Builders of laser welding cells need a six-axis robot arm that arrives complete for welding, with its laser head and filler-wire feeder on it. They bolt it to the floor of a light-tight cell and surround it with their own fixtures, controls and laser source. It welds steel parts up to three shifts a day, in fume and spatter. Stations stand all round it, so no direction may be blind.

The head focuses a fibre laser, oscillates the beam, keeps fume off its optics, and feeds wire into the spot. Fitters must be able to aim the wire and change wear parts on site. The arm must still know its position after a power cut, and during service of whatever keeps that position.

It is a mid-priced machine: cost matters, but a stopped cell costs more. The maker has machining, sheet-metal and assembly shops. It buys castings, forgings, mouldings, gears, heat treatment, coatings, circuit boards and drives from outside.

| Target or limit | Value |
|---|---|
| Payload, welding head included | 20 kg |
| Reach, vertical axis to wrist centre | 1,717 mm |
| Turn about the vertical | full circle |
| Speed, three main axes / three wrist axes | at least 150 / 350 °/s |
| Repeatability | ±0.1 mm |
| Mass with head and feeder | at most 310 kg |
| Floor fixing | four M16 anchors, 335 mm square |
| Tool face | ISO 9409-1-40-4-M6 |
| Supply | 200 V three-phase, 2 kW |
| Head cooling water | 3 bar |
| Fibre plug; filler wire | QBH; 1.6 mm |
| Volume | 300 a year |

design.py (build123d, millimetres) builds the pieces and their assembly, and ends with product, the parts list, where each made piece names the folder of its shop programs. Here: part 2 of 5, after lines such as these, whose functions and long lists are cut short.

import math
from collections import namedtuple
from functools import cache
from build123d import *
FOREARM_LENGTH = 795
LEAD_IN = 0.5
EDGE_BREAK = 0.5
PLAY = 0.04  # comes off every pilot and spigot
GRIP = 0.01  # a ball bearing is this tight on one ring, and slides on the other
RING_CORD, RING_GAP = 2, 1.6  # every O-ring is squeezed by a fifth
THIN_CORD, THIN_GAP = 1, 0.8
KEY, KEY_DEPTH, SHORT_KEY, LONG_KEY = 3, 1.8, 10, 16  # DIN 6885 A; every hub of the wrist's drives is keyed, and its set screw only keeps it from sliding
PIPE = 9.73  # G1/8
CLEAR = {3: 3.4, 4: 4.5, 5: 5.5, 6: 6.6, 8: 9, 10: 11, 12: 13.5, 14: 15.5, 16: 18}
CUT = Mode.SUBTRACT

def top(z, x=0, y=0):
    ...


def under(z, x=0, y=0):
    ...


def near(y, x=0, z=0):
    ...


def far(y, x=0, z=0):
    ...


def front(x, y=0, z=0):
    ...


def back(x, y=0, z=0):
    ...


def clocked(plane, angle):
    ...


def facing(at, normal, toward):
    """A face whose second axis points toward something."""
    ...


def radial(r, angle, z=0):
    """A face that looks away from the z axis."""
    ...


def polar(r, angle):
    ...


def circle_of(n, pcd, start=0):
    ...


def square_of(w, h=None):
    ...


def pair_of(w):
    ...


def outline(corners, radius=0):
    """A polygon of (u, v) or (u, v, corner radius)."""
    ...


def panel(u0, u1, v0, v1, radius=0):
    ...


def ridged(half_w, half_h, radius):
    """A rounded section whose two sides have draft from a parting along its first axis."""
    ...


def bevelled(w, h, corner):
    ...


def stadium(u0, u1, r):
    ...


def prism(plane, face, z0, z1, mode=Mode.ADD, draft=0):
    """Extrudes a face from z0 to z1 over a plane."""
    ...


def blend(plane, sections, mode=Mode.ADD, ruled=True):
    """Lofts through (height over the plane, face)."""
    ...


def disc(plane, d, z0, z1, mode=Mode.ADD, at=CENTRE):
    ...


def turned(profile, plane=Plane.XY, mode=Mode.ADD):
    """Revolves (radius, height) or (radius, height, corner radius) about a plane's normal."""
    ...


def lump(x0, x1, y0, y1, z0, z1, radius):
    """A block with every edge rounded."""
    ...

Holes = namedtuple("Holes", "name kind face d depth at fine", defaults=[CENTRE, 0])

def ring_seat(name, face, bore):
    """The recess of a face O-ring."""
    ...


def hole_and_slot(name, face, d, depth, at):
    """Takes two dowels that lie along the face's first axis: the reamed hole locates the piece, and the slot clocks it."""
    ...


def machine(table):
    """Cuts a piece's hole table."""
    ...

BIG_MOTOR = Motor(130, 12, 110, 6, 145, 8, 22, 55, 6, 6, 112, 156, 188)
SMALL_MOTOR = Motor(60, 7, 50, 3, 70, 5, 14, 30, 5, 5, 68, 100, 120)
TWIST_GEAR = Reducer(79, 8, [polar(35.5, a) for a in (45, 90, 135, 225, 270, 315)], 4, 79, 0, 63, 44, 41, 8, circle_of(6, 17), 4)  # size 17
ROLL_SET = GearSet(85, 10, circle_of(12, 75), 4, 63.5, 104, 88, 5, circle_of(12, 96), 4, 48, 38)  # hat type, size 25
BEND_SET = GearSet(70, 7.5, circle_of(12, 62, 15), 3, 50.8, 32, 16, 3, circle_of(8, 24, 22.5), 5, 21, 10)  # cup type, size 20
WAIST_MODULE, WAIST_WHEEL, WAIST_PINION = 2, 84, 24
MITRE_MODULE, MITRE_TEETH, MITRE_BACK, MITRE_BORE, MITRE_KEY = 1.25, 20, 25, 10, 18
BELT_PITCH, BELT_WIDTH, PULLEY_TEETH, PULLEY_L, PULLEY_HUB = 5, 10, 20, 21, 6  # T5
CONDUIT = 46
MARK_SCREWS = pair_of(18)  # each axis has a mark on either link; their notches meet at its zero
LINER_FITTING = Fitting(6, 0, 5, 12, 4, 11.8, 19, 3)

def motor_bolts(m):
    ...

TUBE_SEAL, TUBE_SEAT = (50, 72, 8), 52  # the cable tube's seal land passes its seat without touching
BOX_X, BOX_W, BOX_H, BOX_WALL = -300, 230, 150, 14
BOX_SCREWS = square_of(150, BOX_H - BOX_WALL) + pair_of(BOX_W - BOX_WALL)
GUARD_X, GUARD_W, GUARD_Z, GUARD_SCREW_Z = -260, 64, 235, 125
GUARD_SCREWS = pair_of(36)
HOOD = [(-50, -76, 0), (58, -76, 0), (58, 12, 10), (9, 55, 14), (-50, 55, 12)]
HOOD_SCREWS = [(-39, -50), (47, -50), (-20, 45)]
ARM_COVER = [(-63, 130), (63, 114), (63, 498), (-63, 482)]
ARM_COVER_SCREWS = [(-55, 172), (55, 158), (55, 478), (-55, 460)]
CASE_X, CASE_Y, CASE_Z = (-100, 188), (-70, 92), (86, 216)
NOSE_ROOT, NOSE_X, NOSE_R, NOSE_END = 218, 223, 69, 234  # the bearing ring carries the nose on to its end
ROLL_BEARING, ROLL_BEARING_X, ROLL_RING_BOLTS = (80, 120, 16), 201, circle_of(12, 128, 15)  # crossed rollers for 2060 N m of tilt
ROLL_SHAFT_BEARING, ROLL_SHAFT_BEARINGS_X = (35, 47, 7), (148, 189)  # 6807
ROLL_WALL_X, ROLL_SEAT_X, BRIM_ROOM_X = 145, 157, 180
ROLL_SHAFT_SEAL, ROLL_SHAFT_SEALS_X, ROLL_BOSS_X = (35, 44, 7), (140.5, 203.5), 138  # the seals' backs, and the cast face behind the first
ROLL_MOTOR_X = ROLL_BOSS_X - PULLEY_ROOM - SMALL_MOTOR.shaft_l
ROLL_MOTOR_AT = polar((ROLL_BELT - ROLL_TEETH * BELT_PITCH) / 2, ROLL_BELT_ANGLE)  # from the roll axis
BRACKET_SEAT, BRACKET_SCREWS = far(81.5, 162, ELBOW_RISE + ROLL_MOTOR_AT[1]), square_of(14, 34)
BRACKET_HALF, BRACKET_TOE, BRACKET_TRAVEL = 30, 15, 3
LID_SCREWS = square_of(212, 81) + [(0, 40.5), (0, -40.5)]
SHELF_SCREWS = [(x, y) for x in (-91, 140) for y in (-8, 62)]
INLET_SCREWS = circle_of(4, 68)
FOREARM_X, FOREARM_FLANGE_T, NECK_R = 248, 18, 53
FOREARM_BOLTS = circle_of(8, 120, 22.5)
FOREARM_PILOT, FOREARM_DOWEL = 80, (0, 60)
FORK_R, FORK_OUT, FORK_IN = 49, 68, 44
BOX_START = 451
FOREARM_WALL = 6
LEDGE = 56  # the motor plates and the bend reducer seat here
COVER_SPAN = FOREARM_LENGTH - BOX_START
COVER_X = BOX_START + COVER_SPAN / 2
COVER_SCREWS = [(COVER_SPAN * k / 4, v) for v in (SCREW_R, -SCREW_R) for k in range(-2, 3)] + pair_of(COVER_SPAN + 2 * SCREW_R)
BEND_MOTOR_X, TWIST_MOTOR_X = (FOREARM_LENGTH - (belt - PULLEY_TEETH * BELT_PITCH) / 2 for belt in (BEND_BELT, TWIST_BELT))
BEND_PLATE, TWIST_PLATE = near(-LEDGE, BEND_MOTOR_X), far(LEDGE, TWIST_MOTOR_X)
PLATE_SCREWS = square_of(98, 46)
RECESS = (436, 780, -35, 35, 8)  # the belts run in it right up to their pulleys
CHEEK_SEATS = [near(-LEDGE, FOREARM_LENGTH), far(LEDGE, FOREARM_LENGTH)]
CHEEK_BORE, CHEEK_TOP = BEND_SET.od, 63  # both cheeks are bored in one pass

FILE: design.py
CHEEK_FLANGE, CHEEK_CORNER, CHEEK_PCD = 77, 22, 80  # square flanges, screwed at their corners, leave metal round the cover's threads
CHEEK_BOLTS, CHEEK_DOWEL = circle_of(4, CHEEK_PCD, 34) + circle_of(4, CHEEK_PCD, 56), [polar(CHEEK_PCD / 2, 135)]
BEND_MARK_X = 16
NECK_ROOM = (62, 76, 16)  # width, height and corner radius
# A clip on the neck's far wall takes the cables' twist off the motors' plugs; a driver reaches its screw from under the near cover
NECK_CLIP, NECK_HALF, NECK_THREAD = (414, 12), NECK_ROOM[0] / 2, 12
FORK_MARK = facing((FOREARM_LENGTH + BEND_MARK_X, FORK_IN + 6, -FORK_R), (0, 0, -1), (0, -1, 0))
FOREARM_HOLES = [
    Holes("roll flange pilot", "seat", back(FOREARM_X), FOREARM_PILOT, 3.5),
    Holes("flange screw holes", "drill", back(FOREARM_X), CLEAR[6], FOREARM_FLANGE_T, FOREARM_BOLTS),
    Holes("dowel hole", "dowel", back(FOREARM_X, *FOREARM_DOWEL), 6, 9),
    *(Holes("cheek bore", "seat", seat, CHEEK_BORE, LEDGE - FORK_IN) for seat in CHEEK_SEATS),
    *(Holes("cheek threads", "thread", seat, 4, LEDGE - FORK_IN, CHEEK_BOLTS) for seat in CHEEK_SEATS),
    Holes("bend cover's dowel hole", "dowel", CHEEK_SEATS[0], 5, 7, CHEEK_DOWEL),
    Holes("zero mark threads", "tap", FORK_MARK, 3, 7, MARK_SCREWS),
    Holes("bend plate threads", "thread", BEND_PLATE, 4, 10, PLATE_SCREWS),
    Holes("twist plate threads", "thread", TWIST_PLATE, 4, 14, PLATE_SCREWS),
    Holes("near cover threads", "tap", near(-FORK_OUT, COVER_X), 4, 10, COVER_SCREWS),
    Holes("far cover threads", "tap", far(FORK_OUT, COVER_X), 4, 10, COVER_SCREWS),
    Holes("driver way", "drill", near(-FORK_OUT, *NECK_CLIP), 10, FORK_OUT - NECK_HALF),
    Holes("room for the tap", "counterbore", far(FORK_OUT, *NECK_CLIP), 7.5, FORK_OUT - NECK_HALF - NECK_THREAD),
    Holes("cable clip thread", "thread", far(NECK_HALF + NECK_THREAD, *NECK_CLIP), 5, NECK_THREAD),
    Holes("threads for a hose bracket", "tap", near(-71, FOREARM_X + 10), 6, 8, [(0, 14), (0, -14)]),
]


@cache
def forearm_casting():
    with BuildPart() as forearm:
        turned([(0, 0), (NOSE_R - 1, 0), (NOSE_R - 1, FOREARM_FLANGE_T, 2), (NECK_R, FOREARM_FLANGE_T), (NECK_R, FOREARM_FLANGE_T + 4),
                (46, 34, 20), (36, 60), (0, 60)], front(FOREARM_X))
        prism(near(-71, FOREARM_X), panel(2, 17, -22, 22, 3), -10, 0)
        blend(front(0), [(262, ridged(38.5, 45, 22)), (380, ridged(37.5, 44, 22)), (450, ridged(44.5, 47, 20))], ruled=False)
        prism(front(0), panel(-47, 47, -11, 11, 8), 262, 420)  # side ribs
        prism(near(0), stadium(BOX_START, FOREARM_LENGTH, FORK_R), -FORK_OUT, FORK_OUT)
        root = [(860, 60), (668, 60), (690, 26, 40), (721, 0, 14), (690, -26, 40), (668, -60), (860, -60)]
        prism(near(0), outline(root), -FORK_IN, FORK_IN, CUT)  # the fork, scooped for the wrist's swing
        add(lump(434, 670, 10 - LEDGE, LEDGE - 10, FOREARM_WALL - FORK_R, FORK_R - FOREARM_WALL, 6), mode=CUT)
        blend(front(FOREARM_X), [(x, outline(square_of(w, h), r)) for x, w, h, r in ((0, 38, 38, 18), (16, 38, 38, 18), (50, *NECK_ROOM), (190, *NECK_ROOM))], CUT)
        for side in (near(-LEDGE), far(LEDGE)):
            prism(side, panel(*RECESS), 0, FORK_OUT - LEDGE, CUT)
        for x in (BEND_MOTOR_X, TWIST_MOTOR_X):
            prism(near(0, x), panel(-43, 43, -32, 32, 5), -LEDGE, LEDGE, CUT)
        for plate in (BEND_PLATE, TWIST_PLATE):  # across from each plate, fingers reach the motor's plugs
            prism(plate, panel(-61, 0, -20, 20, 5), -2 * LEDGE, -LEDGE, CUT)
        prism(FORK_MARK, panel(-17, 17, -10, 6), -14, 0)
    return forearm.part


def cheek_flange(room=0):
    return outline(square_of(CHEEK_FLANGE + 2 * room), CHEEK_CORNER + room)


def flange_recess():
    return cheek_flange(0.3)


def make_forearm():
    with BuildPart() as forearm:
        add(forearm_casting())
        for seat in CHEEK_SEATS:
            prism(seat, flange_recess(), 0, FORK_OUT - LEDGE, CUT)
        machine(FOREARM_HOLES)
    return forearm.part


COVER_H, COVER_GRIP = 25, 8
FOREARM_COVER_HOLES = [
    Holes("screw notches", "spot", top(COVER_H), 9, COVER_H - COVER_GRIP, COVER_SCREWS),
    Holes("screw holes", "drill", top(COVER_GRIP), CLEAR[4], COVER_GRIP, COVER_SCREWS),
]


@cache
def forearm_cover_casting():
    end = COVER_SPAN / 2
    with BuildPart() as cover:
        blend(Plane.XY, [(z, stadium(-end, end, r)) for z, r in ((0, FORK_R), (9, FORK_R - 0.5), (COVER_H, 33))])
        fillet(cover.edges().group_by(Axis.Z)[-1], 10)
        blend(Plane.XY, [(z, stadium(-end, end, r)) for z, r in ((0, 37), (15, 35), (COVER_H - 4, 29))], CUT)
    return cover.part


def make_forearm_cover():
    with BuildPart() as cover:
        add(forearm_cover_casting())
        machine(FOREARM_COVER_HOLES)
    return cover.part


# ================================================================ wrist: origin at the wrist centre, x toward the flange
WRIST_HALF, WRIST_FRONT = 42, 46
BEND_OUT_Y, BEND_WALL, BEND_SPLINE_Y = 24, 9, 45.5
WRIST_BEARING, WRIST_BEARING_Y, WRIST_SEAL = (60, 78, 10), 26, (70, 78, 5)  # 6812
WRIST_SHRINK = 0.07  # the seat is bored to IT6 and warmed to 100 C to take the outer ring, which it still grips at 60 C
CHEEK_BEARING, CHEEK_BEARING_Y = (40, 62, 12), 47  # 6908; a shim behind it takes up the end play of the pair
PILOT_BEARING = (8, 16, 5)  # 688, which also centres the flexspline
TWIST_SEAT = front(WRIST_FRONT - 3)
TRUNNION_D, TRUNNION_Y = 64, 36
TRUNNION_BOLTS = circle_of(6, 55, 30)
NOSE_SCREWS = square_of(70)
WRIST_PLUG, WRIST_OUTLET = top(WRIST_HALF, 22), under(-WRIST_HALF, 6, 8)
BEND_OUTLET = under(-WRIST_HALF, 6, 5 - BEND_OUT_Y)  # grease from the inlet in the bend cover passes the teeth and leaves here
TRUNNION_RING = ring_seat("O-ring recess", far(TRUNNION_Y), 40)
WRIST_MARK = facing((BEND_MARK_X, WRIST_HALF - 6, -WRIST_HALF), (0, 0, -1), (0, 1, 0))
WRIST_HOLES = [
    Holes("wrist bearing seat", "seat", near(-WRIST_HALF), WRIST_BEARING[1] - WRIST_SHRINK, WRIST_HALF - WRIST_BEARING_Y),
    Holes("room for the flexspline", "spot", near(-WRIST_BEARING_Y), 72, WRIST_BEARING_Y - BEND_OUT_Y),
    Holes("pilot bearing seat", "seat", near(-BEND_OUT_Y), PILOT_BEARING[1] - GRIP, PILOT_BEARING[2] / 2),
    Holes("room for its inner ring", "spot", near(PILOT_BEARING[2] / 2 - BEND_OUT_Y), 13, 1),
    Holes("flexspline threads", "thread", near(-BEND_OUT_Y), BEND_SET.out_screw, BEND_WALL, BEND_SET.out_bolts),
    Holes("trunnion pilot", "seat", far(WRIST_HALF), TRUNNION_D, WRIST_HALF - TRUNNION_Y),
    TRUNNION_RING,
    Holes("gear chamber", "spot", far(TRUNNION_Y), 36, TRUNNION_Y + BEND_OUT_Y - BEND_WALL),
    Holes("trunnion threads", "tap", far(TRUNNION_Y), 4, 9, TRUNNION_BOLTS),
    Holes("twist reducer pilot", "seat", front(WRIST_FRONT), TWIST_GEAR.od, 3),
    Holes("mitre gear way", "spot", TWIST_SEAT, 29, 36),
    Holes("twist case threads", "tap", TWIST_SEAT, TWIST_GEAR.screw, 9.2, TWIST_GEAR.bolts),
    Holes("nose threads", "tap", front(WRIST_FRONT), 4, 10, NOSE_SCREWS),
    Holes("grease inlet", "thread", WRIST_PLUG, 6, 28),
    Holes("grease outlet", "thread", WRIST_OUTLET, 6, 27),
    Holes("bend grease outlet", "tap", BEND_OUTLET, 6, 10),
    Holes("bend grease way", "way", BEND_OUTLET, 5, 16),
    Holes("bend grease link", "drill", near(-BEND_OUT_Y, BEND_OUTLET.origin.X, 14 - WRIST_HALF), 4, BEND_OUT_Y + BEND_OUTLET.origin.Y),
    Holes("zero mark threads", "tap", WRIST_MARK, 3, 5, MARK_SCREWS),
]


def wrist_outline():
    h = WRIST_HALF
    return outline([(-h, -h, h), (WRIST_FRONT, -h), (WRIST_FRONT, h), (-h, h, h)])


def make_wrist_body():
    with BuildPart() as wrist:
        prism(near(0), wrist_outline(), -WRIST_HALF, WRIST_HALF)
        machine(WRIST_HOLES)
    return wrist.part


NOSE_L, NOSE_FLANGE, NOSE_AF = 48, 12, 80
NOSE_BEVEL = 22
NOSE_MARK = Plane((0, 0, 36), (1, -1, 0), (-1, -1, 0)).offset((NOSE_AF - NOSE_BEVEL) / math.sqrt(2))
NOSE_PLUG = back(-NOSE_AF / 2, 0, 18)
NOSE_RING = 80  # the O-ring in the joint with the wrist body
WRIST_NOSE_HOLES = [
    Holes("flange seal seat", "seat", top(NOSE_L), 72, 8.5),
    Holes("room for the twist reducer", "spot", top(NOSE_L - 8.5), 68, NOSE_L - 18),
    Holes("O-ring recess", "spot", under(0), NOSE_RING + 2 * THIN_CORD, THIN_GAP),
    Holes("twist reducer pilot", "seat", under(THIN_GAP), TWIST_GEAR.od, 8.8),
    Holes("screw holes", "drill", top(NOSE_FLANGE), CLEAR[4], NOSE_FLANGE, NOSE_SCREWS),
    Holes("zero mark threads", "tap", NOSE_MARK, 3, 4, MARK_SCREWS),
    Holes("grease port", "thread", NOSE_PLUG, 6, 7),
]


def nose_outlines():
    return outline(square_of(2 * WRIST_HALF), 6), bevelled(NOSE_AF, NOSE_AF, NOSE_BEVEL)


def make_wrist_nose():
    flange, barrel = nose_outlines()
    with BuildPart() as nose:
        prism(Plane.XY, flange, 0, NOSE_FLANGE)
        prism(Plane.XY, barrel, NOSE_FLANGE, NOSE_L)
        machine(WRIST_NOSE_HOLES)
    return nose.part


# ================================================================ turned pieces: outside and bore as (diameter, from z, to z)
Round = namedtuple("Round", "outside bore")


def stepped(steps, side):
    """The profile of stepped diameters, with a lead-in on each open corner; side is 1 outside and -1 in a bore.

    A gap between two steps is a cone, and a step of no length is a cone's edge.
    """
    points = []
    for k, (d, z0, z1) in enumerate(steps):
        r = d / 2
        if z0 == z1:
            points.append((r, z0))
            continue
        for z, inward, other in ((z0, 1, steps[k - 1] if k else None), (z1, -1, steps[k + 1] if k + 1 < len(steps) else None)):
            free = z1 - z0 > 2 * LEAD_IN if other is None else side * (d - other[0]) >= 4 and min(z1 - z0, other[2] - other[1]) > 2
            points += [(r - side * LEAD_IN, z), (r, z + inward * LEAD_IN)][::inward] if free else [(r, z + inward * LEAD_IN * (other is not None and abs(d - other[0]) < 0.2))]
    return points


def lathe(piece):
    outside = stepped(piece.outside, 1)
    turned(outside + (stepped(piece.bore, -1) or [(0, outside[0][1]), (0, outside[-1][1])])[::-1])


# Each shaft that meets a seal from the side of its lip has a cone of 20 degrees that starts inside the lip.
WAIST_TUBE_ROUND = Round([(58, -4, 0), (TUBE_SEAT + 0.08, 0, 22), (TUBE_SEAL[0] + 0.5, 24, 172), (TUBE_SEAL[0] - PLAY, 174, 186), (46.4, 191, 191)], [(44, -4, 191)])
ROLL_TUBE = 24
ROLL_TUBE_ROUND = Round([(43.8, 0, 2.9), (ROLL_TUBE, 2.9, 157)], [(20, 0, 157)])  # it leads the cables past belt and bracket


def make_waist_cable_tube():
    with BuildPart() as tube:
        lathe(WAIST_TUBE_ROUND)
    return tube.part


def make_roll_cable_tube():
    with BuildPart() as tube:
        lathe(ROLL_TUBE_ROUND)
    return tube.part


# The roll axis's pieces have their z along the elbow's x. Hub and flange clamp the bearing's inner ring, the bearing ring its outer one.
ROLL_BEARING_END, BRIM_X, CLAMP_GAP = ROLL_BEARING_X + ROLL_BEARING[2], 191, 0.2
ROLL_SEAL, ROLL_JOINT_X, ROLL_HUB_BOLTS, ROLL_SCREW_X = (90, 110, 12), 213, circle_of(12, 64), 228
ROLL_JOURNAL, ROLL_FLANGE_END, RIM_X = ROLL_BEARING[0] - GRIP, FOREARM_X + 3, NOSE_END + 2
ROLL_MARKS = [facing((x, r, 0), (0, 1, 0), (hand, 0, 0)) for x, r, hand in ((NOSE_END - 5, NOSE_R - 2, 1), (RIM_X + 6, NOSE_R - 3, -1))]
RING_FLAT, FLANGE_FLAT = (front(mark.origin.Y, 0, mark.origin.X) for mark in ROLL_MARKS)
ROLL_HUB_ROUND = Round([(ROLL_SET.out_bore - PLAY, BRIM_X - 2, BRIM_X), (ROLL_SET.out_d, BRIM_X, ROLL_BEARING_X - 2), (ROLL_SEAL[0], ROLL_BEARING_X - 2, ROLL_BEARING_X),
                        (ROLL_JOURNAL, ROLL_BEARING_X, ROLL_JOINT_X - CLAMP_GAP)],
                       [(ROLL_SHAFT_BEARING[1], BRIM_X - 2, 196.2), (ROLL_SHAFT_SEAL[1], 196.2, ROLL_SHAFT_SEALS_X[1]), (39, ROLL_SHAFT_SEALS_X[1], 206.5),
                        (ROLL_TUBE + 0.2, 206.5, ROLL_JOINT_X - CLAMP_GAP)])
ROLL_HUB_HOLES = [
    Holes("flexspline threads", "thread", under(BRIM_X), ROLL_SET.out_screw, 8, ROLL_SET.out_bolts),
    Holes("flange threads", "tap", top(ROLL_JOINT_X - CLAMP_GAP), 5, 12, ROLL_HUB_BOLTS),
]
ROLL_PILOT, ROLL_GROOVE = ROLL_BEARING[1] - 0.2, (ROLL_BEARING[1] - 2 * RING_GAP, 218.6, 221.3)  # the ring's pilot carries an O-ring
ROLL_RING_ROUND = Round([(ROLL_PILOT, ROLL_BEARING_END, ROLL_GROOVE[1]), ROLL_GROOVE, (ROLL_PILOT, ROLL_GROOVE[2], NOSE_X + CLAMP_GAP),
                         (2 * NOSE_R, NOSE_X + CLAMP_GAP, NOSE_END)],
                        [(106, ROLL_BEARING_END, NOSE_END - 12.5), (ROLL_SEAL[1], NOSE_END - 12.5, NOSE_END)])
ROLL_RING_HOLES = [
    Holes("counterbores", "counterbore", top(NOSE_END), 7.5, 4.5, ROLL_RING_BOLTS),
    Holes("screw holes", "drill", top(NOSE_END - 4.5), CLEAR[4], NOSE_END - NOSE_X - 4.5, ROLL_RING_BOLTS),
    Holes("zero mark threads", "tap", RING_FLAT, 3, 5, MARK_SCREWS),
]
ROLL_FLANGE_ROUND = Round([(ROLL_JOURNAL, ROLL_JOINT_X, ROLL_BEARING_END), (ROLL_SEAL[0] - PLAY, ROLL_BEARING_END, RIM_X), (2 * NOSE_R - 2, RIM_X, FOREARM_X),
                           (FOREARM_PILOT - PLAY, FOREARM_X, ROLL_FLANGE_END)],
                          [(48, ROLL_JOINT_X, FOREARM_X - 4), (ROLL_TUBE + 0.2, FOREARM_X - 4, FOREARM_X + 0.5), (44, FOREARM_X + 0.5, ROLL_FLANGE_END)])

ROLL_FLANGE_HOLES = [
    Holes("counterbores", "counterbore", top(ROLL_FLANGE_END), 9.5, ROLL_FLANGE_END - ROLL_SCREW_X, ROLL_HUB_BOLTS),
    Holes("hub screw holes", "drill", top(ROLL_SCREW_X), CLEAR[5], ROLL_SCREW_X - ROLL_JOINT_X, ROLL_HUB_BOLTS),
    Holes("forearm threads", "thread", top(FOREARM_X), 6, FOREARM_X - RIM_X, FOREARM_BOLTS),
    Holes("dowel hole", "dowel", top(FOREARM_X), 6, 8, [FOREARM_DOWEL]),
    Holes("zero mark threads", "tap", FLANGE_FLAT, 3, 5, MARK_SCREWS),
]
ROLL_PULLEY_X, ROLL_CAM_SCREW_X = ROLL_MOTOR_X + SMALL_MOTOR.shaft_l - PULLEY_L, ROLL_SEAT_X + 15
ROLL_PULLEY_BORE, WRIST_PULLEY_BORE, PULLEY_KEY = 32, 10, LONG_KEY / 2 + 1.5  # the keyways pass inside the seals' lips
ROLL_SHAFT_ROUND = Round([(ROLL_PULLEY_BORE - 0.02, ROLL_PULLEY_X, ROLL_PULLEY_X + PULLEY_L), (34.98, 137, 148), (35 + GRIP, 148, 155), (ROLL_SET.bore - 0.02, 155, 177),
                          (43, 177, 180), (38.5, 180, 189), (35 + GRIP, 189, 196), (34.98, 196, 201), (32, 205, 205)], [(ROLL_TUBE + 2, ROLL_PULLEY_X, 205)])
Keyway = namedtuple("Keyway", "shaft middle length")
ROLL_SHAFT_KEYS = [Keyway(ROLL_SET.bore, ROLL_CAM_SCREW_X - 2, SHORT_KEY), Keyway(ROLL_PULLEY_BORE, ROLL_PULLEY_X + PULLEY_KEY, LONG_KEY)]


def mark_flat(face):
    return [(face.origin.X, face.origin.Z, 18)]


def key_floor(way):
    return Plane((way.shaft / 2 - KEY_DEPTH, 0, way.middle), (0, 0, 1), (1, 0, 0))


def key_outline(length):
    return stadium((KEY - length) / 2, (length - KEY) / 2, KEY / 2)


def make_round(piece, holes=(), flats=(), keyways=()):
    """Flats are (height over the axis, middle, length)."""
    with BuildPart() as part:
        lathe(piece)
        for height, z, length in flats:
            prism(front(height, 0, z), outline(square_of(40, length)), 0, 3, CUT)
        for way in keyways:
            prism(key_floor(way), key_outline(way.length), 0, KEY, CUT)
        machine(holes)
    return part.part


SHAFT_BEARING, BEND_BEARING, BEND_BEARING_Y = (10, 22, 6), (12, 24, 6), 54  # 6900, 6901
BEND_SEAL, BEND_SEAL_Y = (12, 22, 4), 64.2
BEND_COVER_Y, WRIST_BEARING_END = BEND_SPLINE_Y + BEND_SET.width, WRIST_BEARING_Y + WRIST_BEARING[2]
SPLINE_PILOT, SPLINE_GLAND = 54, 1.4  # an O-ring of the pilot's size lies on each side of the circular spline, inside its screws
BOND = 0.02  # retaining compound fills this play between the sleeve and the wrist bearing
CHEEK_BLANK = 92  # the flanges as turned
BEND_SLEEVE_ROUND = Round([(WRIST_BEARING[0] - BOND, WRIST_BEARING_Y, WRIST_BEARING_END), (64, WRIST_BEARING_END, 36.4), (68.4, 36.4, 36.4),
                           (CHEEK_BORE - PLAY, 37.8, BEND_SPLINE_Y)],
                          [(SPLINE_PILOT, WRIST_BEARING_Y, BEND_SPLINE_Y - SPLINE_GLAND), (SPLINE_PILOT + 2 * THIN_GAP, BEND_SPLINE_Y - SPLINE_GLAND, BEND_SPLINE_Y)])
BEND_SLEEVE_HOLES = [Holes("spline threads", "tap", top(BEND_SPLINE_Y), BEND_SET.screw, 5, BEND_SET.bolts)]
CHEEK_SCREW_HOLES = Holes("case screw holes", "drill", top(CHEEK_TOP), CLEAR[4], CHEEK_TOP - LEDGE, CHEEK_BOLTS)
BEND_COVER_ROUND = Round([(CHEEK_BORE - PLAY, BEND_COVER_Y, LEDGE), (CHEEK_BLANK, LEDGE, CHEEK_TOP), (30, CHEEK_TOP, BEND_SEAL_Y)],
                         [(SPLINE_PILOT + 2 * THIN_CORD, BEND_COVER_Y, BEND_COVER_Y + THIN_GAP), (BEND_BEARING[1], BEND_COVER_Y + THIN_GAP, BEND_SEAL_Y - BEND_SEAL[2]),
                          (BEND_SEAL[1], BEND_SEAL_Y - BEND_SEAL[2], BEND_SEAL_Y)])
SPLINE_SCREW_Y, BEND_INLET = CHEEK_TOP - 1.6, top(CHEEK_TOP, 23.5)  # the inlet lies ahead of the pulley, clear of the belt
BEND_COVER_HOLES = [
    CHEEK_SCREW_HOLES,
    Holes("dowel hole", "ream", top(CHEEK_TOP), 5, CHEEK_TOP - LEDGE, CHEEK_DOWEL),
    Holes("grease inlet", "thread", BEND_INLET, 5, CHEEK_TOP - BEND_COVER_Y - THIN_GAP),
    Holes("counterbores", "counterbore", top(CHEEK_TOP), 6, CHEEK_TOP - SPLINE_SCREW_Y, BEND_SET.bolts),
    Holes("spline screw holes", "drill", top(SPLINE_SCREW_Y), CLEAR[3], SPLINE_SCREW_Y - BEND_COVER_Y, BEND_SET.bolts),
]
CHEEK_SHIM, CHEEK_SHIM_Y = (50, 62, 1), CHEEK_BEARING_Y + CHEEK_BEARING[2]  # DIN 988
CHEEK_CAP_ROUND = Round([(CHEEK_BORE - PLAY, CHEEK_BEARING_Y - 1, LEDGE), (CHEEK_BLANK, LEDGE, CHEEK_TOP)],
                        [(CHEEK_BEARING[1], CHEEK_BEARING_Y - 1, CHEEK_SHIM_Y + CHEEK_SHIM[2]), (55, CHEEK_SHIM_Y + CHEEK_SHIM[2], CHEEK_TOP)])
PILOT_BEARING_Y, BEND_CAM_SCREW_Y, PULLEY_Y = BEND_OUT_Y - PILOT_BEARING[2] / 2, BEND_SPLINE_Y - 5, 86
SHAFT_CLIP, BEND_CAM_Y = (9.6, 13.4, 1), BEND_SPLINE_Y - 10  # DIN 471; it takes the wave generator's thrust
BEND_SHAFT_ROUND = Round([(PILOT_BEARING[0] - GRIP, PILOT_BEARING_Y, 26.5), (BEND_SET.bore - 0.02, 26.5, BEND_CAM_Y - 1.1), (SHAFT_CLIP[0], BEND_CAM_Y - 1.1, BEND_CAM_Y),
                          (BEND_SET.bore - 0.02, BEND_CAM_Y, BEND_COVER_Y), (15, BEND_COVER_Y, BEND_BEARING_Y), (12 + GRIP, BEND_BEARING_Y, 60), (11.98, 60, 62.5),
                          (WRIST_PULLEY_BORE - 0.02, PULLEY_Y - PULLEY_L, PULLEY_Y)], [])
BEND_SHAFT_KEYS = [Keyway(BEND_SET.bore, BEND_CAM_SCREW_Y + 2, SHORT_KEY), Keyway(WRIST_PULLEY_BORE, PULLEY_Y - PULLEY_KEY, LONG_KEY)]


def make_cheek_piece(piece, holes):
    with BuildPart() as part:
        lathe(piece)
        prism(Plane.XY, cheek_flange(), 0, FORK_OUT, Mode.INTERSECT)
        machine(holes)
    return part.part


MITRE_BEARING, MITRE_BEARING_Z, SHAFT_BEARING_Z = (12, 24, 6), -10, 21
SHAFT_SEAL, SHAFT_SEAL_Z = (12, 22, 7), 4
TRUNNION_ROUND = Round([(32, MITRE_BEARING_Z, 0), (TRUNNION_D - PLAY, 0, 5), (46, 5, 11), (CHEEK_BEARING[0] + GRIP, 11, 23), (CHEEK_BEARING[0] - PLAY, 23, 28)],
                       [(MITRE_BEARING[1], MITRE_BEARING_Z, -4), (SHAFT_SEAL[1] + 0.6, -4, -4), (SHAFT_SEAL[1], -3, SHAFT_SEAL_Z), (19, SHAFT_SEAL_Z, 20.9),
                        (SHAFT_BEARING[1], 20.9, 28)])
TRUNNION_HOLES = [Holes("screw holes", "drill", top(5), CLEAR[4], 5, TRUNNION_BOLTS)]
CROSS_SHAFT_ROUND = Round([(MITRE_BORE - 0.02, -25, -11), (15, -11, MITRE_BEARING_Z), (12 + GRIP, MITRE_BEARING_Z, -4), (11.98, -4, 17.5), (10 + GRIP, 20.5, 27),
                           (SHAFT_CLIP[0], 27, 28.1), (WRIST_PULLEY_BORE - 0.02, 28.1, PULLEY_Y - TRUNNION_Y)], [])
CROSS_SHAFT_KEYS = [Keyway(MITRE_BORE, MITRE_KEY - TRUNNION_Y, SHORT_KEY), Keyway(WRIST_PULLEY_BORE, PULLEY_Y - PULLEY_KEY - TRUNNION_Y, LONG_KEY)]
TWIST_KEY = Keyway(MITRE_BORE, MITRE_KEY - TWIST_SEAT.origin.X, SHORT_KEY)

TOOL_FLANGE_L, TOOL_RECESS = 24, (25, 12)
TOOL_BOLTS, TOOL_DOWEL = circle_of(4, 40, 45), [(0, 20)]  # ISO 9409-1-40-4-M6
TWIST_DOWELS = pair_of(34)
TICK_ANGLE, TICK_W, TICK_L, TICK_R = 135, 1.5, 6, 25.2  # the engraved tick that meets the nose's mark
TOOL_FLANGE_ROUND = Round([(50 - PLAY, 0, TOOL_FLANGE_L)],
                          [(TWIST_GEAR.out_d, 0, 3), (9.5, 3, TOOL_FLANGE_L - TOOL_RECESS[1]), (TOOL_RECESS[0], TOOL_FLANGE_L - TOOL_RECESS[1], TOOL_FLANGE_L)])
TOOL_FLANGE_HOLES = [
    Holes("output screw holes", "drill", top(TOOL_FLANGE_L - TOOL_RECESS[1]), CLEAR[4], 9, TWIST_GEAR.out_bolts),
    Holes("tool threads", "tap", top(TOOL_FLANGE_L), 6, 11, TOOL_BOLTS),
    Holes("dowel hole", "dowel", top(TOOL_FLANGE_L), 6, 6, TOOL_DOWEL),
    Holes("output dowel holes", "dowel", under(3), 4, 5.5, TWIST_DOWELS),
]


def make_tool_flange():
    with BuildPart() as flange:
        lathe(TOOL_FLANGE_ROUND)
        disc(top(TOOL_FLANGE_L), TICK_W, -TICK_L, 0, CUT, [polar(TICK_R, TICK_ANGLE)])
        machine(TOOL_FLANGE_HOLES)
    return flange.part


CONDUIT_FLANGE_D, CONDUIT_FLANGE_T = 84, 12
FLANGE_SEAM = clocked(top(CONDUIT_FLANGE_T), 45)  # its two halves are one ring
KEEPER_D, KEEPER_T = 56, 3  # the split ring that lies in the conduit's last groove
CONDUIT_FLANGE_ROUND = Round([(CONDUIT_FLANGE_D, 0, CONDUIT_FLANGE_T)], [(KEEPER_D + 0.2, 0, KEEPER_T + 0.2), (CONDUIT + 0.5, KEEPER_T + 0.2, CONDUIT_FLANGE_T)])
CONDUIT_FLANGE_HOLES = [Holes("screw holes", "drill", top(CONDUIT_FLANGE_T), CLEAR[5], CONDUIT_FLANGE_T, INLET_SCREWS)]


def make_conduit_flange():
    with BuildPart() as flange:
        lathe(CONDUIT_FLANGE_ROUND)
        prism(FLANGE_SEAM, outline(square_of(CONDUIT_FLANGE_D + 4, SEAM_W)), -SEAM_DEPTH, 0, CUT)
        machine(CONDUIT_FLANGE_HOLES)
    return flange.part


# ================================================================ spur gears
Gear = namedtuple("Gear", "module teeth z0 z1 hub bore key holes")
BACKLASH = 0.05  # of the module, on each gear
KEY_RISE = {KEY: KEY - KEY_DEPTH, 5: 2, 6: 2.5}  # DIN 6885: how far a key stands out of its shaft
WAIST_WHEEL_BOLTS = circle_of(6, 82)
WAIST_WHEEL_GEAR = Gear(WAIST_MODULE, WAIST_WHEEL, 0, 16, [], [(68, 0, 16)], 0, [Holes("screw holes", "drill", top(16), CLEAR[6], 16, WAIST_WHEEL_BOLTS)])
WAIST_PINION_GEAR = Gear(WAIST_MODULE, WAIST_PINION, 29, 49, [(36, 0, 29)], [(BIG_MOTOR.shaft, 0, 49)], BIG_MOTOR.key, [])


def flank(module, teeth, thinning):
    """One involute flank of a 20 degree tooth from root to tip, as (radius, degrees from the tooth's middle)."""
    pitch, pressure = module * teeth / 2, math.radians(20)
    base, root, tip = pitch * math.cos(pressure), pitch - 1.25 * module, pitch + module
    half = (math.pi * module / 2 - thinning) / 2 / pitch + math.tan(pressure) - pressure
    rolls = [(r, math.acos(min(base / r, 1))) for r in (root + (tip - root) * k / 5 for k in range(6))]
    return [(r, math.degrees(half - math.tan(a) + a)) for r, a in rolls]


def toothed(gear):
    side, step, edges = flank(gear.module, gear.teeth, BACKLASH * gear.module), 360 / gear.teeth, []
    side[0] = (side[0][0], side[0][1] + math.degrees(0.2 * gear.module / side[0][0]))  # root fillet
    for k in range(gear.teeth):
        rise, fall = ([Vector(*polar(r, k * step + hand * a)) for r, a in side] for hand in (-1, 1))
        edges += [Edge.make_spline(rise), Edge.make_line(rise[-1], fall[-1]), Edge.make_spline(fall[::-1]),
                  Edge.make_line(fall[0], polar(side[0][0], (k + 1) * step - side[0][1]))]
    return Face(Wire(edges))


def gear_blank(gear):
    return Round(gear.hub + [(gear.module * (gear.teeth + 2), gear.z0, gear.z1)], gear.bore)


def keyway_top(gear):
    return gear.bore[0][0] / 2 + KEY_RISE[gear.key] + 0.3


def make_gear(gear):
    with BuildPart() as wheel:
        prism(Plane.XY, toothed(gear), gear.z0, gear.z1)
        for d, z0, z1 in gear.hub:
            turned([(0, z0), (d / 2 - LEAD_IN, z0), (d / 2, z0 + LEAD_IN), (d / 2, z1), (0, z1)])
        turned(stepped(gear.bore, -1) + [(0, gear.z1), (0, 0)], mode=CUT)
        if gear.key:
            prism(Plane.XY, panel(0, keyway_top(gear), -gear.key / 2, gear.key / 2), 0, gear.z1, CUT)
        machine(gear.holes)
    return wheel.part


# ================================================================ sheet pieces: they lie on z = 0
PLATE_T, SKIN_T, LID_T, SHELF_T, MARK_T = 4, 2, 5, 6, 1
# Industrial connectors by their place and the pitch of their screws: size 24 B for power
SOCKETS = [((-24, 0), 130), ((-76, 0), 83)]
HATCH_AT, HATCH_SCREWS = (54, 0), square_of(80, 114)  # battery and board come out with it
BOARD, BOARD_AT, BOARD_SCREWS, SPACER_L = (64, 44, 1.6), (0, -24), square_of(56, 36), 10
BOARD_IN, BOARD_OUT = (-18, -8), (16, 0)  # pin 1 of the battery socket and of the backup socket
BATTERY_AT, BATTERY_SCREWS = (0, 32), pair_of(66)


def socket_screws(pitch):
    return square_of(32, pitch)


CONNECTOR_PLATE_HOLES = [
    *(Holes("connector threads", "thread", top(PLATE_T, *at), 4, PLATE_T, socket_screws(pitch)) for at, pitch in SOCKETS),
    Holes("hatch threads", "thread", top(PLATE_T, *HATCH_AT), 4, PLATE_T, HATCH_SCREWS),
]
HATCH_HOLES = [
    Holes("spacer threads", "thread", top(PLATE_T, *BOARD_AT), 3, PLATE_T, BOARD_SCREWS),
    Holes("battery threads", "thread", top(PLATE_T, *BATTERY_AT), 3, PLATE_T, BATTERY_SCREWS),
]


def make_connector_plate():
    with BuildPart() as plate:
        with BuildSketch():
            RectangleRounded(BOX_W - 1, BOX_H - 1, 8)
            for at, pitch in SOCKETS:
                with Locations(at):
                    RectangleRounded(36, pitch - 17, 3, mode=CUT)
            with Locations(HATCH_AT):
                RectangleRounded(82, 102, 4, mode=CUT)
            with Locations(*BOX_SCREWS):
                Circle(CLEAR[5] / 2, mode=CUT)
        extrude(amount=PLATE_T)
        machine(CONNECTOR_PLATE_HOLES)
    return plate.part


def make_battery_hatch():
    with BuildPart() as hatch:
        prism(Plane.XY, outline(square_of(94, 124), 6), 0, PLATE_T)
        with Locations(*HATCH_SCREWS):
            Hole(CLEAR[4] / 2)
        machine(HATCH_HOLES)
    return hatch.part


GUARD_LEG, GUARD_BEND, GUARD_HOLE = GUARD_Z - GUARD_SCREW_Z + 12, 4, 7


def make_guard():
    with BuildPart() as guard:
        a, b, r = BOX_W / 2, BOX_W / 2 + PLATE_T, GUARD_BEND
        prism(front(0), outline([(-b, -GUARD_LEG), (-a, -GUARD_LEG), (-a, 0, r), (a, 0, r), (a, -GUARD_LEG), (b, -GUARD_LEG), (b, PLATE_T, r + PLATE_T),
                                (-b, PLATE_T, r + PLATE_T)]), -GUARD_W / 2, GUARD_W / 2)
        disc(near(0, 0, GUARD_SCREW_Z - GUARD_Z), GUARD_HOLE, -b, b, CUT, GUARD_SCREWS)
    return guard.part


GROMMET_HOLE = 58


def hood_outline():
    return outline([(u, max(v, -64), r or 4) for u, v, r in HOOD])


def make_cable_plate():
    with BuildPart() as plate:
        prism(Plane.XY, hood_outline(), 0, SKIN_T)
        Hole(GROMMET_HOLE / 2)
        with Locations(*HOOD_SCREWS):
            Hole(CLEAR[5] / 2)
    return plate.part


def make_cable_tab():
    """It lies under the cable plate's top screw, and takes a cable tie."""
    with BuildPart() as tab:
        prism(Plane.XY, panel(-34, 12, -10, 10, 3), 0, SKIN_T)
        with Locations((0, 0), (-27, 0)):
            Hole(CLEAR[5] / 2)
    return tab.part


HARNESS_COVER_HOLES = [Holes("screw holes", "drill", top(SKIN_T), CLEAR[6], SKIN_T, ARM_COVER_SCREWS)]


def harness_cover_outline():
    return outline(ARM_COVER, 8)


def make_harness_cover():
    with BuildPart() as cover:
        prism(Plane.XY, harness_cover_outline(), 0, SKIN_T)
        chamfer(cover.edges().filter_by(Plane.XY), EDGE_BREAK)
        machine(HARNESS_COVER_HOLES)
    return cover.part


GLAND_AT, GLAND_T, GLAND_SCREWS, GLAND_WAYS = (-96, 0), 16, [(0, -28), (0, 28)], [(0, -9), (0, 9)]
LID_HOLES = [Holes("gland threads", "thread", top(LID_T, *GLAND_AT), 5, LID_T, GLAND_SCREWS)]


def make_motor_lid():
    with BuildPart() as lid:
        with BuildSketch():
            RectangleRounded(238, 92, 8)
            with Locations(*LID_SCREWS):
                Circle(CLEAR[5] / 2, mode=CUT)
            with Locations(GLAND_AT):
                RectangleRounded(34, 42, 3, mode=CUT)  # the elbow motor's plugs pass it
        extrude(amount=LID_T)
        machine(LID_HOLES)
    return lid.part


MOTOR_PLATE_T = 5
BELT_SLACK, BELT_PULL = 5, 2  # the plate slides so far to let the belt over the flanges, and to take up its stretch
MOTOR_PLATE_HOLES = [Holes("motor threads", "thread", top(MOTOR_PLATE_T), 5, MOTOR_PLATE_T, motor_bolts(SMALL_MOTOR))]


def make_motor_plate():  # its slots tension the belt
    with BuildPart() as plate:
        with BuildSketch():
            add(panel(-57, 60, -32, 32, 6))
            Circle(SMALL_MOTOR.pilot / 2 + 0.2, mode=CUT)
            with Locations(*PLATE_SCREWS), Locations(((BELT_SLACK - BELT_PULL) / 2, 0)):
                SlotCenterToCenter(BELT_SLACK + BELT_PULL, CLEAR[4], mode=CUT)
        extrude(amount=MOTOR_PLATE_T)
        machine(MOTOR_PLATE_HOLES)
    return plate.part


FEEDER_SCREWS = [(x, y) for x in (-40, 100) for y in (-34, 10)]
FEEDER_PLATE_HOLES = [Holes("feeder screw holes", "sink", under(0), CLEAR[6], SHELF_T, [(x, -y) for x, y in FEEDER_SCREWS])]


def make_feeder_plate():
    with BuildPart() as plate:
        prism(Plane.XY, panel(CASE_X[0], 153, -75, CASE_Y[1], 4), 0, SHELF_T)
        prism(Plane.XY, panel(-26, 86, -42, 36, 8), 0, SHELF_T, CUT)  # window under the feeder
        with Locations(*SHELF_SCREWS):
            Hole(CLEAR[6] / 2)
        machine(FEEDER_PLATE_HOLES)
    return plate.part


def make_pinion_washer():
    with BuildPart() as washer:
        disc(Plane.XY, 32, 0, PLATE_T)
        Hole(CLEAR[6] / 2)
    return washer.part


def make_zero_mark():
    with BuildPart() as mark:
        prism(Plane.XY, outline([(-15, -6, 1), (15, -6, 1), (15, 6, 1), (2, 6), (0, 3), (-2, 6), (-15, 6, 1)]), 0, MARK_T)
        with Locations(*MARK_SCREWS):
            Hole(CLEAR[3] / 2)
    return mark.part


POINTER_TOP, POINTER_REACH, POINTER_W, POINTER_TIP = 17, 29, 8, (1, 7)


def pointer_outline(tongue):
    side = [(15, -8, 1), (15, POINTER_TOP - 4, 1), (POINTER_W / 2, POINTER_TOP - 4), *tongue]
    return outline(side + [(-u, *rest) for u, *rest in side[::-1]])


def make_elbow_pointer():
    """The lower arm's zero mark: its tongue reaches over the hub to the notch of the elbow's."""
    t, knee, tip = MARK_T, POINTER_TOP, -POINTER_REACH
    with BuildPart() as pointer:
        prism(front(0), outline([(-8, 0), (knee, 0, t), (knee, tip), (knee + t, tip), (knee + t, t, 2 * t), (-8, t)]), -15, 15)
        prism(Plane.XY, pointer_outline([(POINTER_W / 2, knee + 2)]), tip, t, Mode.INTERSECT)
        for hand in (0.5, -0.5):
            prism(near(0), outline([(hand * POINTER_W, tip), (hand * POINTER_TIP[0], tip), (hand * POINTER_W, tip + POINTER_TIP[1])]), -knee - t, 0, CUT)
        disc(Plane.XY, CLEAR[3], 0, t, CUT, MARK_SCREWS)
    return pointer.part


def make_battery_board():
    with BuildPart() as board:
        prism(Plane.XY, outline(square_of(*BOARD[:2])), 0, BOARD[2])
        with Locations(*BOARD_SCREWS):
            Hole(1.6)
    return board.part


# ================================================================ milled blocks: an outline from z0 to z1, and a hole table
Block = namedtuple("Block", "outline z0 z1 holes")


def make_block(block):
    with BuildPart() as piece:
        prism(Plane.XY, block.outline, block.z0, block.z1)
        machine(block.holes)
    return piece.part


# The roll motor's bracket: origin on the motor's flange face
BRACKET_T, BRACKET_FOOT, BRACKET_GRIP = 8, 10, 5
BRACKET_SOLE = far(BRACKET_SEAT.origin.Y - ROLL_MOTOR_AT[0], BRACKET_SEAT.origin.X - ROLL_MOTOR_X)
BRACKET_SLOTS = ((10, BRACKET_GRIP), (6, 0))  # width, floor


def bracket_outline():
    toe, sole = BRACKET_SOLE.origin.X + BRACKET_TOE, BRACKET_SOLE.origin.Y
    return outline([(0, -BRACKET_HALF), (BRACKET_T, -BRACKET_HALF), (BRACKET_T, sole, 8.5), (toe, sole), (toe, sole + BRACKET_FOOT), (0, sole + BRACKET_FOOT)], 1)


ROLL_BRACKET = Block(bracket_outline(), -BRACKET_HALF, BRACKET_HALF, [
    Holes("motor pilot", "seat", back(0), SMALL_MOTOR.pilot, BRACKET_T + 3),
    Holes("motor threads", "thread", back(0), 5, BRACKET_T + 5, motor_bolts(SMALL_MOTOR))])


def make_roll_motor_bracket():
    with BuildPart() as bracket:
        add(make_block(ROLL_BRACKET))
        for at in BRACKET_SCREWS:
            for width, floor in BRACKET_SLOTS:
                prism(clocked(Plane(BRACKET_SOLE.location * Pos(*at)), 90), stadium(-BRACKET_TRAVEL, BRACKET_TRAVEL, width / 2), floor, BRACKET_FOOT, CUT)
    return bracket.part


# The laser head: origin where the beam crosses the twist axis, z up the beam.
HEAD, BEAM_BORE, BEAM_ROOM, LENS_CELL, LENS_RING = 66, 18, 35, (40, 20), 35  # bores
LENS_SEAT = (LENS_CELL[0], LENS_CELL[1] + RING_GAP)
HEAD_Z = {"collimator": 75, "scanner": 25, "focus": -125, "nozzle": -185, "air knife": -262, "holder": -322, "tube": -372, "tip": -500}  # top of each
HEAD_NEAR, HEAD_FRONT = near(-HEAD / 2), front(HEAD / 2)
CORNER_BOLTS, SIDE_BOLTS, KNIFE_BOLTS, HOLDER_BOLTS = square_of(52), square_of(24, 52), square_of(40), square_of(19)
# The fibre ends in the collimator's focus, and the beam is parallel between the lenses. Focal lengths count from each lens's outer principal plane.
COLLIMATOR_F, FOCUS_F, PRINCIPAL = 50, 375, LENS_CELL[1] / 2 + 1.5
FIBRE_END, FOCUS_Z = HEAD_Z["scanner"] + PRINCIPAL + COLLIMATOR_F, HEAD_Z["focus"] - PRINCIPAL - FOCUS_F
FOCUS_SHIM = (25, 35, 2)  # a pack of DIN 988 rings under the fibre socket, chosen on the bench: 0.05 more lifts the focus by 2.8
FIBRE_BOLTS, FIBRE_Z = square_of(38), HEAD_Z["collimator"] + FOCUS_SHIM[2]
STACK_DOWELS = {joint: pair_of(24 if joint == "holder" else 48) for joint in ("scanner", "focus", "nozzle", "air knife", "holder")}
HEAD_DOWELS = [(-24.5, -7.5), (24.5, -7.5)]
HEAD_BOLTS, HEAD_SINK = [(y, z) for y in (-24.5, 24.5) for z in (3, -18)], 7
SCANNER_BOLTS, SCANNER_Z = [(x, z) for x in (-26, 26) for z in (-42, -98)], -70
DRAWER_Z, DRAWER_L, DRAWER_SCREW = -168, 47.5, [(0, -153)]
DRAWER_SLOT, DRAWER_RING = (38, 14), 20  # an O-ring in each face of the drawer shuts the beam way
DRAWER_GROOVES = [face(DRAWER_Z).offset(DRAWER_SLOT[1] / 2 - RING_GAP) for face in (top, under)]
GAS_BOLTS, GAS_PORT, GAS_Z = [(-22, -228), (-22, -240)], (-38, -43), (-247, -221)
NOTCHES, NOTCH_W, NOTCH_X, NOTCH_DEPTH = (-195, -212), 10, 24, 12  # round-ended
# Cooling water runs round the beam way between lens and window: in by one splayed bore, across behind the beam
WATER_Z, WATER_X, WATER_Y, WATER_SPLAY = -153.5, 8, 14, 12
WATER_PORTS, WATER_PLUG = [near(-HEAD / 2, hand * WATER_X, WATER_Z) for hand in (1, -1)], back(-HEAD / 2, WATER_Y, WATER_Z)
WATER_RUN = (HEAD / 2 + WATER_Y) / polar(1, WATER_SPLAY)[0]
WATER_BORES = [Holes("water bore", "way", Plane(port.location * Rot(0, -hand * WATER_SPLAY, 0)), 4.5, WATER_RUN) for port, hand in zip(WATER_PORTS, (1, -1))]
WATER_BORES += [Holes("cross bore", "way", WATER_PLUG, 5, HEAD / 2 + WATER_X + round(polar(WATER_RUN, WATER_SPLAY)[1]) + 3)]
SEAM_W, SEAM_DEPTH, FOCUS_SEAMS = 1.5, 0.5, (-143, -167, -175)  # the lens, window and seal housings are one block
SCANNER_NOTCHES, COLLIMATOR_NOTCHES, FOCUS_NOTCHES, SCANNER_NOTCH_DEPTH = (-8, -115), (42,), (-141,), 3.5
KNIFE, KNIFE_SLOTS = 56, (-280, -302)


def stack_dowels(face, joint):
    """At each joint two dowels stand in the block that is nearer to the adapter."""
    return Holes("dowel holes", "dowel", face(HEAD_Z[joint]), 4, 5 if face is top else 5.5, STACK_DOWELS[joint])


def on_stack_dowels(face, joint):
    """The block that goes on them has a hole and a slot."""
    h = stack_dowels(face, joint)
    return hole_and_slot("dowel", h.face, h.d, h.depth, h.at)


COLLIMATOR_BLOCK = Block(bevelled(HEAD, HEAD, 3), HEAD_Z["scanner"], HEAD_Z["collimator"], [
    Holes("lens cell seat", "seat", under(HEAD_Z["scanner"]), *LENS_SEAT),
    Holes("fibre socket seat", "seat", top(HEAD_Z["collimator"]), FOCUS_SHIM[0], HEAD_Z["collimator"] - HEAD_Z["scanner"] - LENS_SEAT[1]),
    Holes("counterbores", "counterbore", top(HEAD_Z["collimator"]), 9.5, 40, CORNER_BOLTS),
    Holes("screw holes", "drill", under(HEAD_Z["scanner"]), CLEAR[5], 10, CORNER_BOLTS),
    *on_stack_dowels(under, "scanner"),
    Holes("fibre socket threads", "tap", top(HEAD_Z["collimator"]), 4, 14, FIBRE_BOLTS),
    Holes("accessory threads", "tap", HEAD_NEAR, 4, 6, [(x, z) for x in (-18, 11, 18) for z in (51, 69)])])
SCANNER_BLOCK = Block(bevelled(HEAD, HEAD, 3), HEAD_Z["focus"], HEAD_Z["scanner"], [
    Holes("upper beam way", "spot", top(HEAD_Z["scanner"]), BEAM_ROOM, 70),
    Holes("lower beam way", "spot", under(HEAD_Z["focus"]), BEAM_ROOM, 45),
    Holes("aperture", "drill", top(HEAD_Z["scanner"] - 70), 24, 20),
    Holes("upper threads", "tap", top(HEAD_Z["scanner"]), 5, 12, CORNER_BOLTS),
    Holes("lower threads", "tap", under(HEAD_Z["focus"]), 5, 12, CORNER_BOLTS),
    Holes("scanner seat", "seat", near(-HEAD / 2, 0, SCANNER_Z), 36, 52),
    Holes("scanner threads", "tap", HEAD_NEAR, 5, 10, SCANNER_BOLTS),
    Holes("accessory threads", "tap", HEAD_NEAR, 4, 6, [(x, 19) for x in (-18, 11, 18)]),
    stack_dowels(top, "scanner"), stack_dowels(under, "focus"),
    *hole_and_slot("mounting dowel", back(-HEAD / 2), 6, 8.5, [(y, -z) for y, z in HEAD_DOWELS]),
    Holes("mounting counterbores", "counterbore", HEAD_FRONT, 10.5, HEAD_SINK, HEAD_BOLTS),
    Holes("mounting holes", "drill", HEAD_FRONT, CLEAR[6], HEAD, HEAD_BOLTS)])
FOCUS_BLOCK = Block(bevelled(HEAD, HEAD, 3), HEAD_Z["nozzle"], HEAD_Z["focus"], [
    Holes("lens cell seat", "seat", top(HEAD_Z["focus"]), *LENS_SEAT),
    Holes("beam way", "spot", under(HEAD_Z["nozzle"]), BEAM_BORE, 41),
    Holes("counterbores", "counterbore", under(HEAD_Z["nozzle"]), 9.5, 50, CORNER_BOLTS),
    Holes("screw holes", "drill", top(HEAD_Z["focus"]), CLEAR[5], 10, CORNER_BOLTS),
    Holes("lower threads", "tap", under(HEAD_Z["nozzle"]), 5, 12, SIDE_BOLTS),
    Holes("drawer thread", "tap", HEAD_FRONT, 4, 10, DRAWER_SCREW),
    *on_stack_dowels(top, "focus"), stack_dowels(under, "nozzle"),
    Holes("accessory threads", "tap", HEAD_NEAR, 4, 6, [(11, -131), (18, -131)]),
    *(Holes("water port", "tap", port, PIPE, 7.5) for port in WATER_PORTS), *WATER_BORES,
    Holes("water plug thread", "tap", WATER_PLUG, 6, 7)])
NOZZLE_BLOCK = Block(bevelled(HEAD, HEAD, 3), HEAD_Z["air knife"], HEAD_Z["nozzle"], [
    Holes("beam way", "spot", under(HEAD_Z["air knife"]), BEAM_ROOM + 3, 70),
    Holes("aperture", "drill", top(HEAD_Z["nozzle"]), 24, 7),
    Holes("counterbores", "counterbore", under(HEAD_Z["air knife"]), 9.5, 67, SIDE_BOLTS),
    Holes("screw holes", "drill", top(HEAD_Z["nozzle"]), CLEAR[5], 10, SIDE_BOLTS),
    Holes("air knife threads", "tap", under(HEAD_Z["air knife"]), 4, 10, KNIFE_BOLTS),
    Holes("gas block threads", "tap", HEAD_NEAR, 4, 12, GAS_BOLTS),
    *on_stack_dowels(top, "nozzle"), stack_dowels(under, "air knife"),
    Holes("small accessory threads", "tap", HEAD_NEAR, 3, 5, [(x, sum(NOTCHES) / 2) for x in (-26, -20, 20, 26)]),
    Holes("accessory threads", "tap", HEAD_NEAR, 4, 6, [(x, -253) for x in (-26, -20, 20, 26)] + [(20, -224), (26, -224)])])
JET_FACE, JET_SCREWS = far(KNIFE / 2, 0, KNIFE_SLOTS[0]), [(-11, -11), (11, -11)]
AIR_KNIFE = Block(bevelled(KNIFE, KNIFE, 5), HEAD_Z["holder"], HEAD_Z["air knife"], [
    Holes("beam way", "drill", top(HEAD_Z["air knife"]), 16, 60),
    Holes("counterbores", "counterbore", under(HEAD_Z["holder"]), 8, 48, KNIFE_BOLTS),
    Holes("screw holes", "drill", top(HEAD_Z["air knife"]), CLEAR[4], 12, KNIFE_BOLTS),
    Holes("holder threads", "tap", under(HEAD_Z["holder"]), 4, 9, HOLDER_BOLTS),
    *on_stack_dowels(top, "air knife"), stack_dowels(under, "holder"),
    Holes("air jet threads", "tap", JET_FACE, 4, 10, JET_SCREWS)])
HOLDER = 32
NOZZLE_SET_SCREW, NOZZLE_SEAT = front(HOLDER / 2, 0, -345), HEAD_Z["holder"] - 6
HOLDER_SEAM = clocked(near(-HOLDER / 2, 3, (HEAD_Z["holder"] + HEAD_Z["tube"]) / 2), 90)
# The wire guide leads the 1.6 filler wire into the focus
GUIDE_TUBE, GUIDE_CLOCK, GUIDE_ANGLE, GUIDE_BEND, GUIDE_TIP, STICK_OUT = (8, 3), 116, 35, 190, 16, 18

GUIDE_R = GUIDE_BEND - polar(GUIDE_BEND, GUIDE_ANGLE)[0] + polar(GUIDE_TIP + STICK_OUT, GUIDE_ANGLE)[1]
GUIDE_Z, GUIDE_SOCKET, GUIDE_ARM_T, GUIDE_FLAT, FLAT_L = (-368, -326), 22, 8, 3.2, 6
GUIDE_AT, GUIDE_BOLTS, GUIDE_MIDDLE = polar(GUIDE_R, GUIDE_CLOCK), [(0, -11), (0, 11)], sum(GUIDE_Z) / 2
GUIDE_FACE, GUIDE_SET_SCREW = back(-HOLDER / 2, 0, GUIDE_MIDDLE), radial(GUIDE_R + 10, GUIDE_CLOCK, GUIDE_Z[0] + GUIDE_SOCKET / 2)
# Two slides aim the wire at the spot: the arm goes up and down on the holder, and the block sideways on the arm.
# Each is held against a jack screw, 0.7 a turn
GUIDE_TRAVEL, SLIDE_FACE, SLIDE_END, SLIDE_GRIP, SLIDE_T = 3, far(36, -8, GUIDE_MIDDLE), 3, 7, 22
SLIDE_SLOTS = ((10, SLIDE_GRIP), (6, 0))  # width, floor
GUIDE_WASHER = (4.3, 9, 0.8)  # ISO 7089
LIFT_JACK, SIDE_JACK = under(GUIDE_Z[0], -(HOLDER + GUIDE_ARM_T) / 2, 11), back(-46, 50, GUIDE_MIDDLE)
NOZZLE_HOLDER = Block(outline(square_of(HOLDER), 3), HEAD_Z["tube"], HEAD_Z["holder"], [
    Holes("nozzle seat", "counterbore", under(HEAD_Z["tube"]), 12.1, NOZZLE_SEAT - HEAD_Z["tube"]),
    Holes("beam way", "drill", top(HEAD_Z["holder"]), 9, HEAD_Z["holder"] - NOZZLE_SEAT),
    Holes("counterbores", "counterbore", under(HEAD_Z["tube"]), 8, 36, HOLDER_BOLTS),
    Holes("screw holes", "drill", top(HEAD_Z["holder"]), CLEAR[4], 14, HOLDER_BOLTS),
    *on_stack_dowels(top, "holder"),
    Holes("set screw thread", "thread", NOZZLE_SET_SCREW, 4, 11),
    Holes("guide arm threads", "tap", GUIDE_FACE, 4, 6.5, GUIDE_BOLTS)])


def guide_arm_outline():
    x, y, lug, t = GUIDE_FACE.origin.X, SLIDE_FACE.origin.Y, SIDE_JACK.origin.X, GUIDE_ARM_T
    return outline([(x, -13), (x, y - 10, 8.5), (SLIDE_END, y - 10), (SLIDE_END, y), (lug + t, y, 8.5), (lug + t, y + 20), (lug, y + 20), (lug, y - 10, 10),
                    (x - t, y - 10, 8.5), (x - t, -13)], 2)


def guide_block_outline():
    y = SLIDE_FACE.origin.Y
    return outline([(GUIDE_CORNERS[1][0], y, 9), (SLIDE_END, y), (SLIDE_END, y + 12), *GUIDE_CORNERS], 2)


GUIDE_CORNERS = [tuple(GUIDE_SET_SCREW.from_local_coords(p))[:2] for p in pair_of(12)]
GUIDE_ARM = Block(guide_arm_outline(), *GUIDE_Z, [
    Holes("lift jack's way", "drill", LIFT_JACK, CLEAR[4], 30),
    Holes("lift jack's thread", "thread", top(GUIDE_Z[1], *tuple(LIFT_JACK.origin)[:2]), 4, 12),
    Holes("side jack's thread", "thread", SIDE_JACK, 4, GUIDE_ARM_T),
    Holes("guide block threads", "thread", SLIDE_FACE, 5, 11, GUIDE_BOLTS)])
GUIDE_BLOCK = Block(guide_block_outline(), *GUIDE_Z, [
    Holes("guide socket", "counterbore", under(GUIDE_Z[0], *GUIDE_AT), GUIDE_TUBE[0] + 0.1, GUIDE_SOCKET),
    Holes("liner port", "tap", top(GUIDE_Z[1], *GUIDE_AT), LINER_FITTING.d, 7),
    Holes("wire way", "drill", top(GUIDE_Z[1], *GUIDE_AT), LINER_FITTING.bore, GUIDE_Z[1] - GUIDE_Z[0] - GUIDE_SOCKET),
    Holes("set screw thread", "thread", GUIDE_SET_SCREW, 4, 7)])
GAS_BLOCK = Block(panel(-48, -14, -53, -HEAD / 2, 2), *GAS_Z, [
    Holes("gas way", "thread", top(GAS_Z[1], *GAS_PORT), PIPE, GAS_Z[1] - GAS_Z[0]),
    Holes("screw holes", "drill", near(-53), CLEAR[4], 20, GAS_BOLTS)])


def drawer_slot(play=0):
    return outline(square_of(*(size - play for size in DRAWER_SLOT)), 6.5 - play / 2)


DRAWER_LEAD = 1
HEAD_SIDES = {"near": HEAD_NEAR, "far": far(HEAD / 2), "back": back(-HEAD / 2)}


def make_focus_block():
    with BuildPart() as block:
        add(make_notched_block(FOCUS_BLOCK, FOCUS_NOTCHES, NOTCH_DEPTH))
        prism(front(HEAD / 2, 0, DRAWER_Z), drawer_slot(), -DRAWER_L, 0, CUT)
        blend(front(HEAD / 2, 0, DRAWER_Z), [(-DRAWER_LEAD, drawer_slot()), (0, drawer_slot(-2 * DRAWER_LEAD))], CUT)
        for z in FOCUS_SEAMS:
            for side in HEAD_SIDES.values():
                prism(Plane(Pos(0, 0, z) * side.location), outline(square_of(HEAD, SEAM_W)), -SEAM_DEPTH, 0, CUT)
    return block.part


def make_notched_block(piece, heights, depth):
    with BuildPart() as block:
        add(make_block(piece))
        for z in heights:
            for side in (near(-HEAD / 2, 0, z), far(HEAD / 2, 0, z)):
                prism(side, stadium(NOTCH_X, HEAD, NOTCH_W / 2), -depth, 0, CUT)
                prism(side, stadium(-HEAD, -NOTCH_X, NOTCH_W / 2), -depth, 0, CUT)
    return block.part


def make_nozzle_holder():
    with BuildPart() as holder:
        add(make_block(NOZZLE_HOLDER))
        prism(HOLDER_SEAM, outline(square_of(HEAD_Z["holder"] - HEAD_Z["tube"], SEAM_W)), -SEAM_DEPTH, 0, CUT)
    return holder.part


def make_guide_arm():
    with BuildPart() as arm:
        add(make_block(GUIDE_ARM))
        for at in GUIDE_BOLTS:
            prism(Plane(GUIDE_FACE.location * Pos(*at)), outline(square_of(CLEAR[4], CLEAR[4] + 2 * GUIDE_TRAVEL), 2), 0, GUIDE_ARM_T, CUT)
    return arm.part


def make_guide_block():
    with BuildPart() as block:
        add(make_block(GUIDE_BLOCK))
        for at in GUIDE_BOLTS:
            for width, floor in SLIDE_SLOTS:
                prism(Plane(SLIDE_FACE.location * Pos(*at)), stadium(-GUIDE_TRAVEL, GUIDE_TRAVEL, width / 2), floor, SLIDE_T, CUT)
    return block.part


def knife_slot(play=0):
    return outline(square_of(29 - play, 12 - play), 4.5 - play / 2)  # round corners


# The air jet plugs the far end of the upper window. Its lip and the window's floor leave a slit, whose sheet of air crosses the whole beam way and
# leaves by the near end
JET_T, JET_TONGUE, JET_SLIT, JET_PLENUM, JET_PLENUM_Z = 8, 17, (20, 0.2), 9, -9
JET_PLAY = 0.14  # comes off the tongue, so that only the flange seats; half of it is part of the slit
JET_STEP = JET_SLIT[1] - JET_PLAY / 2
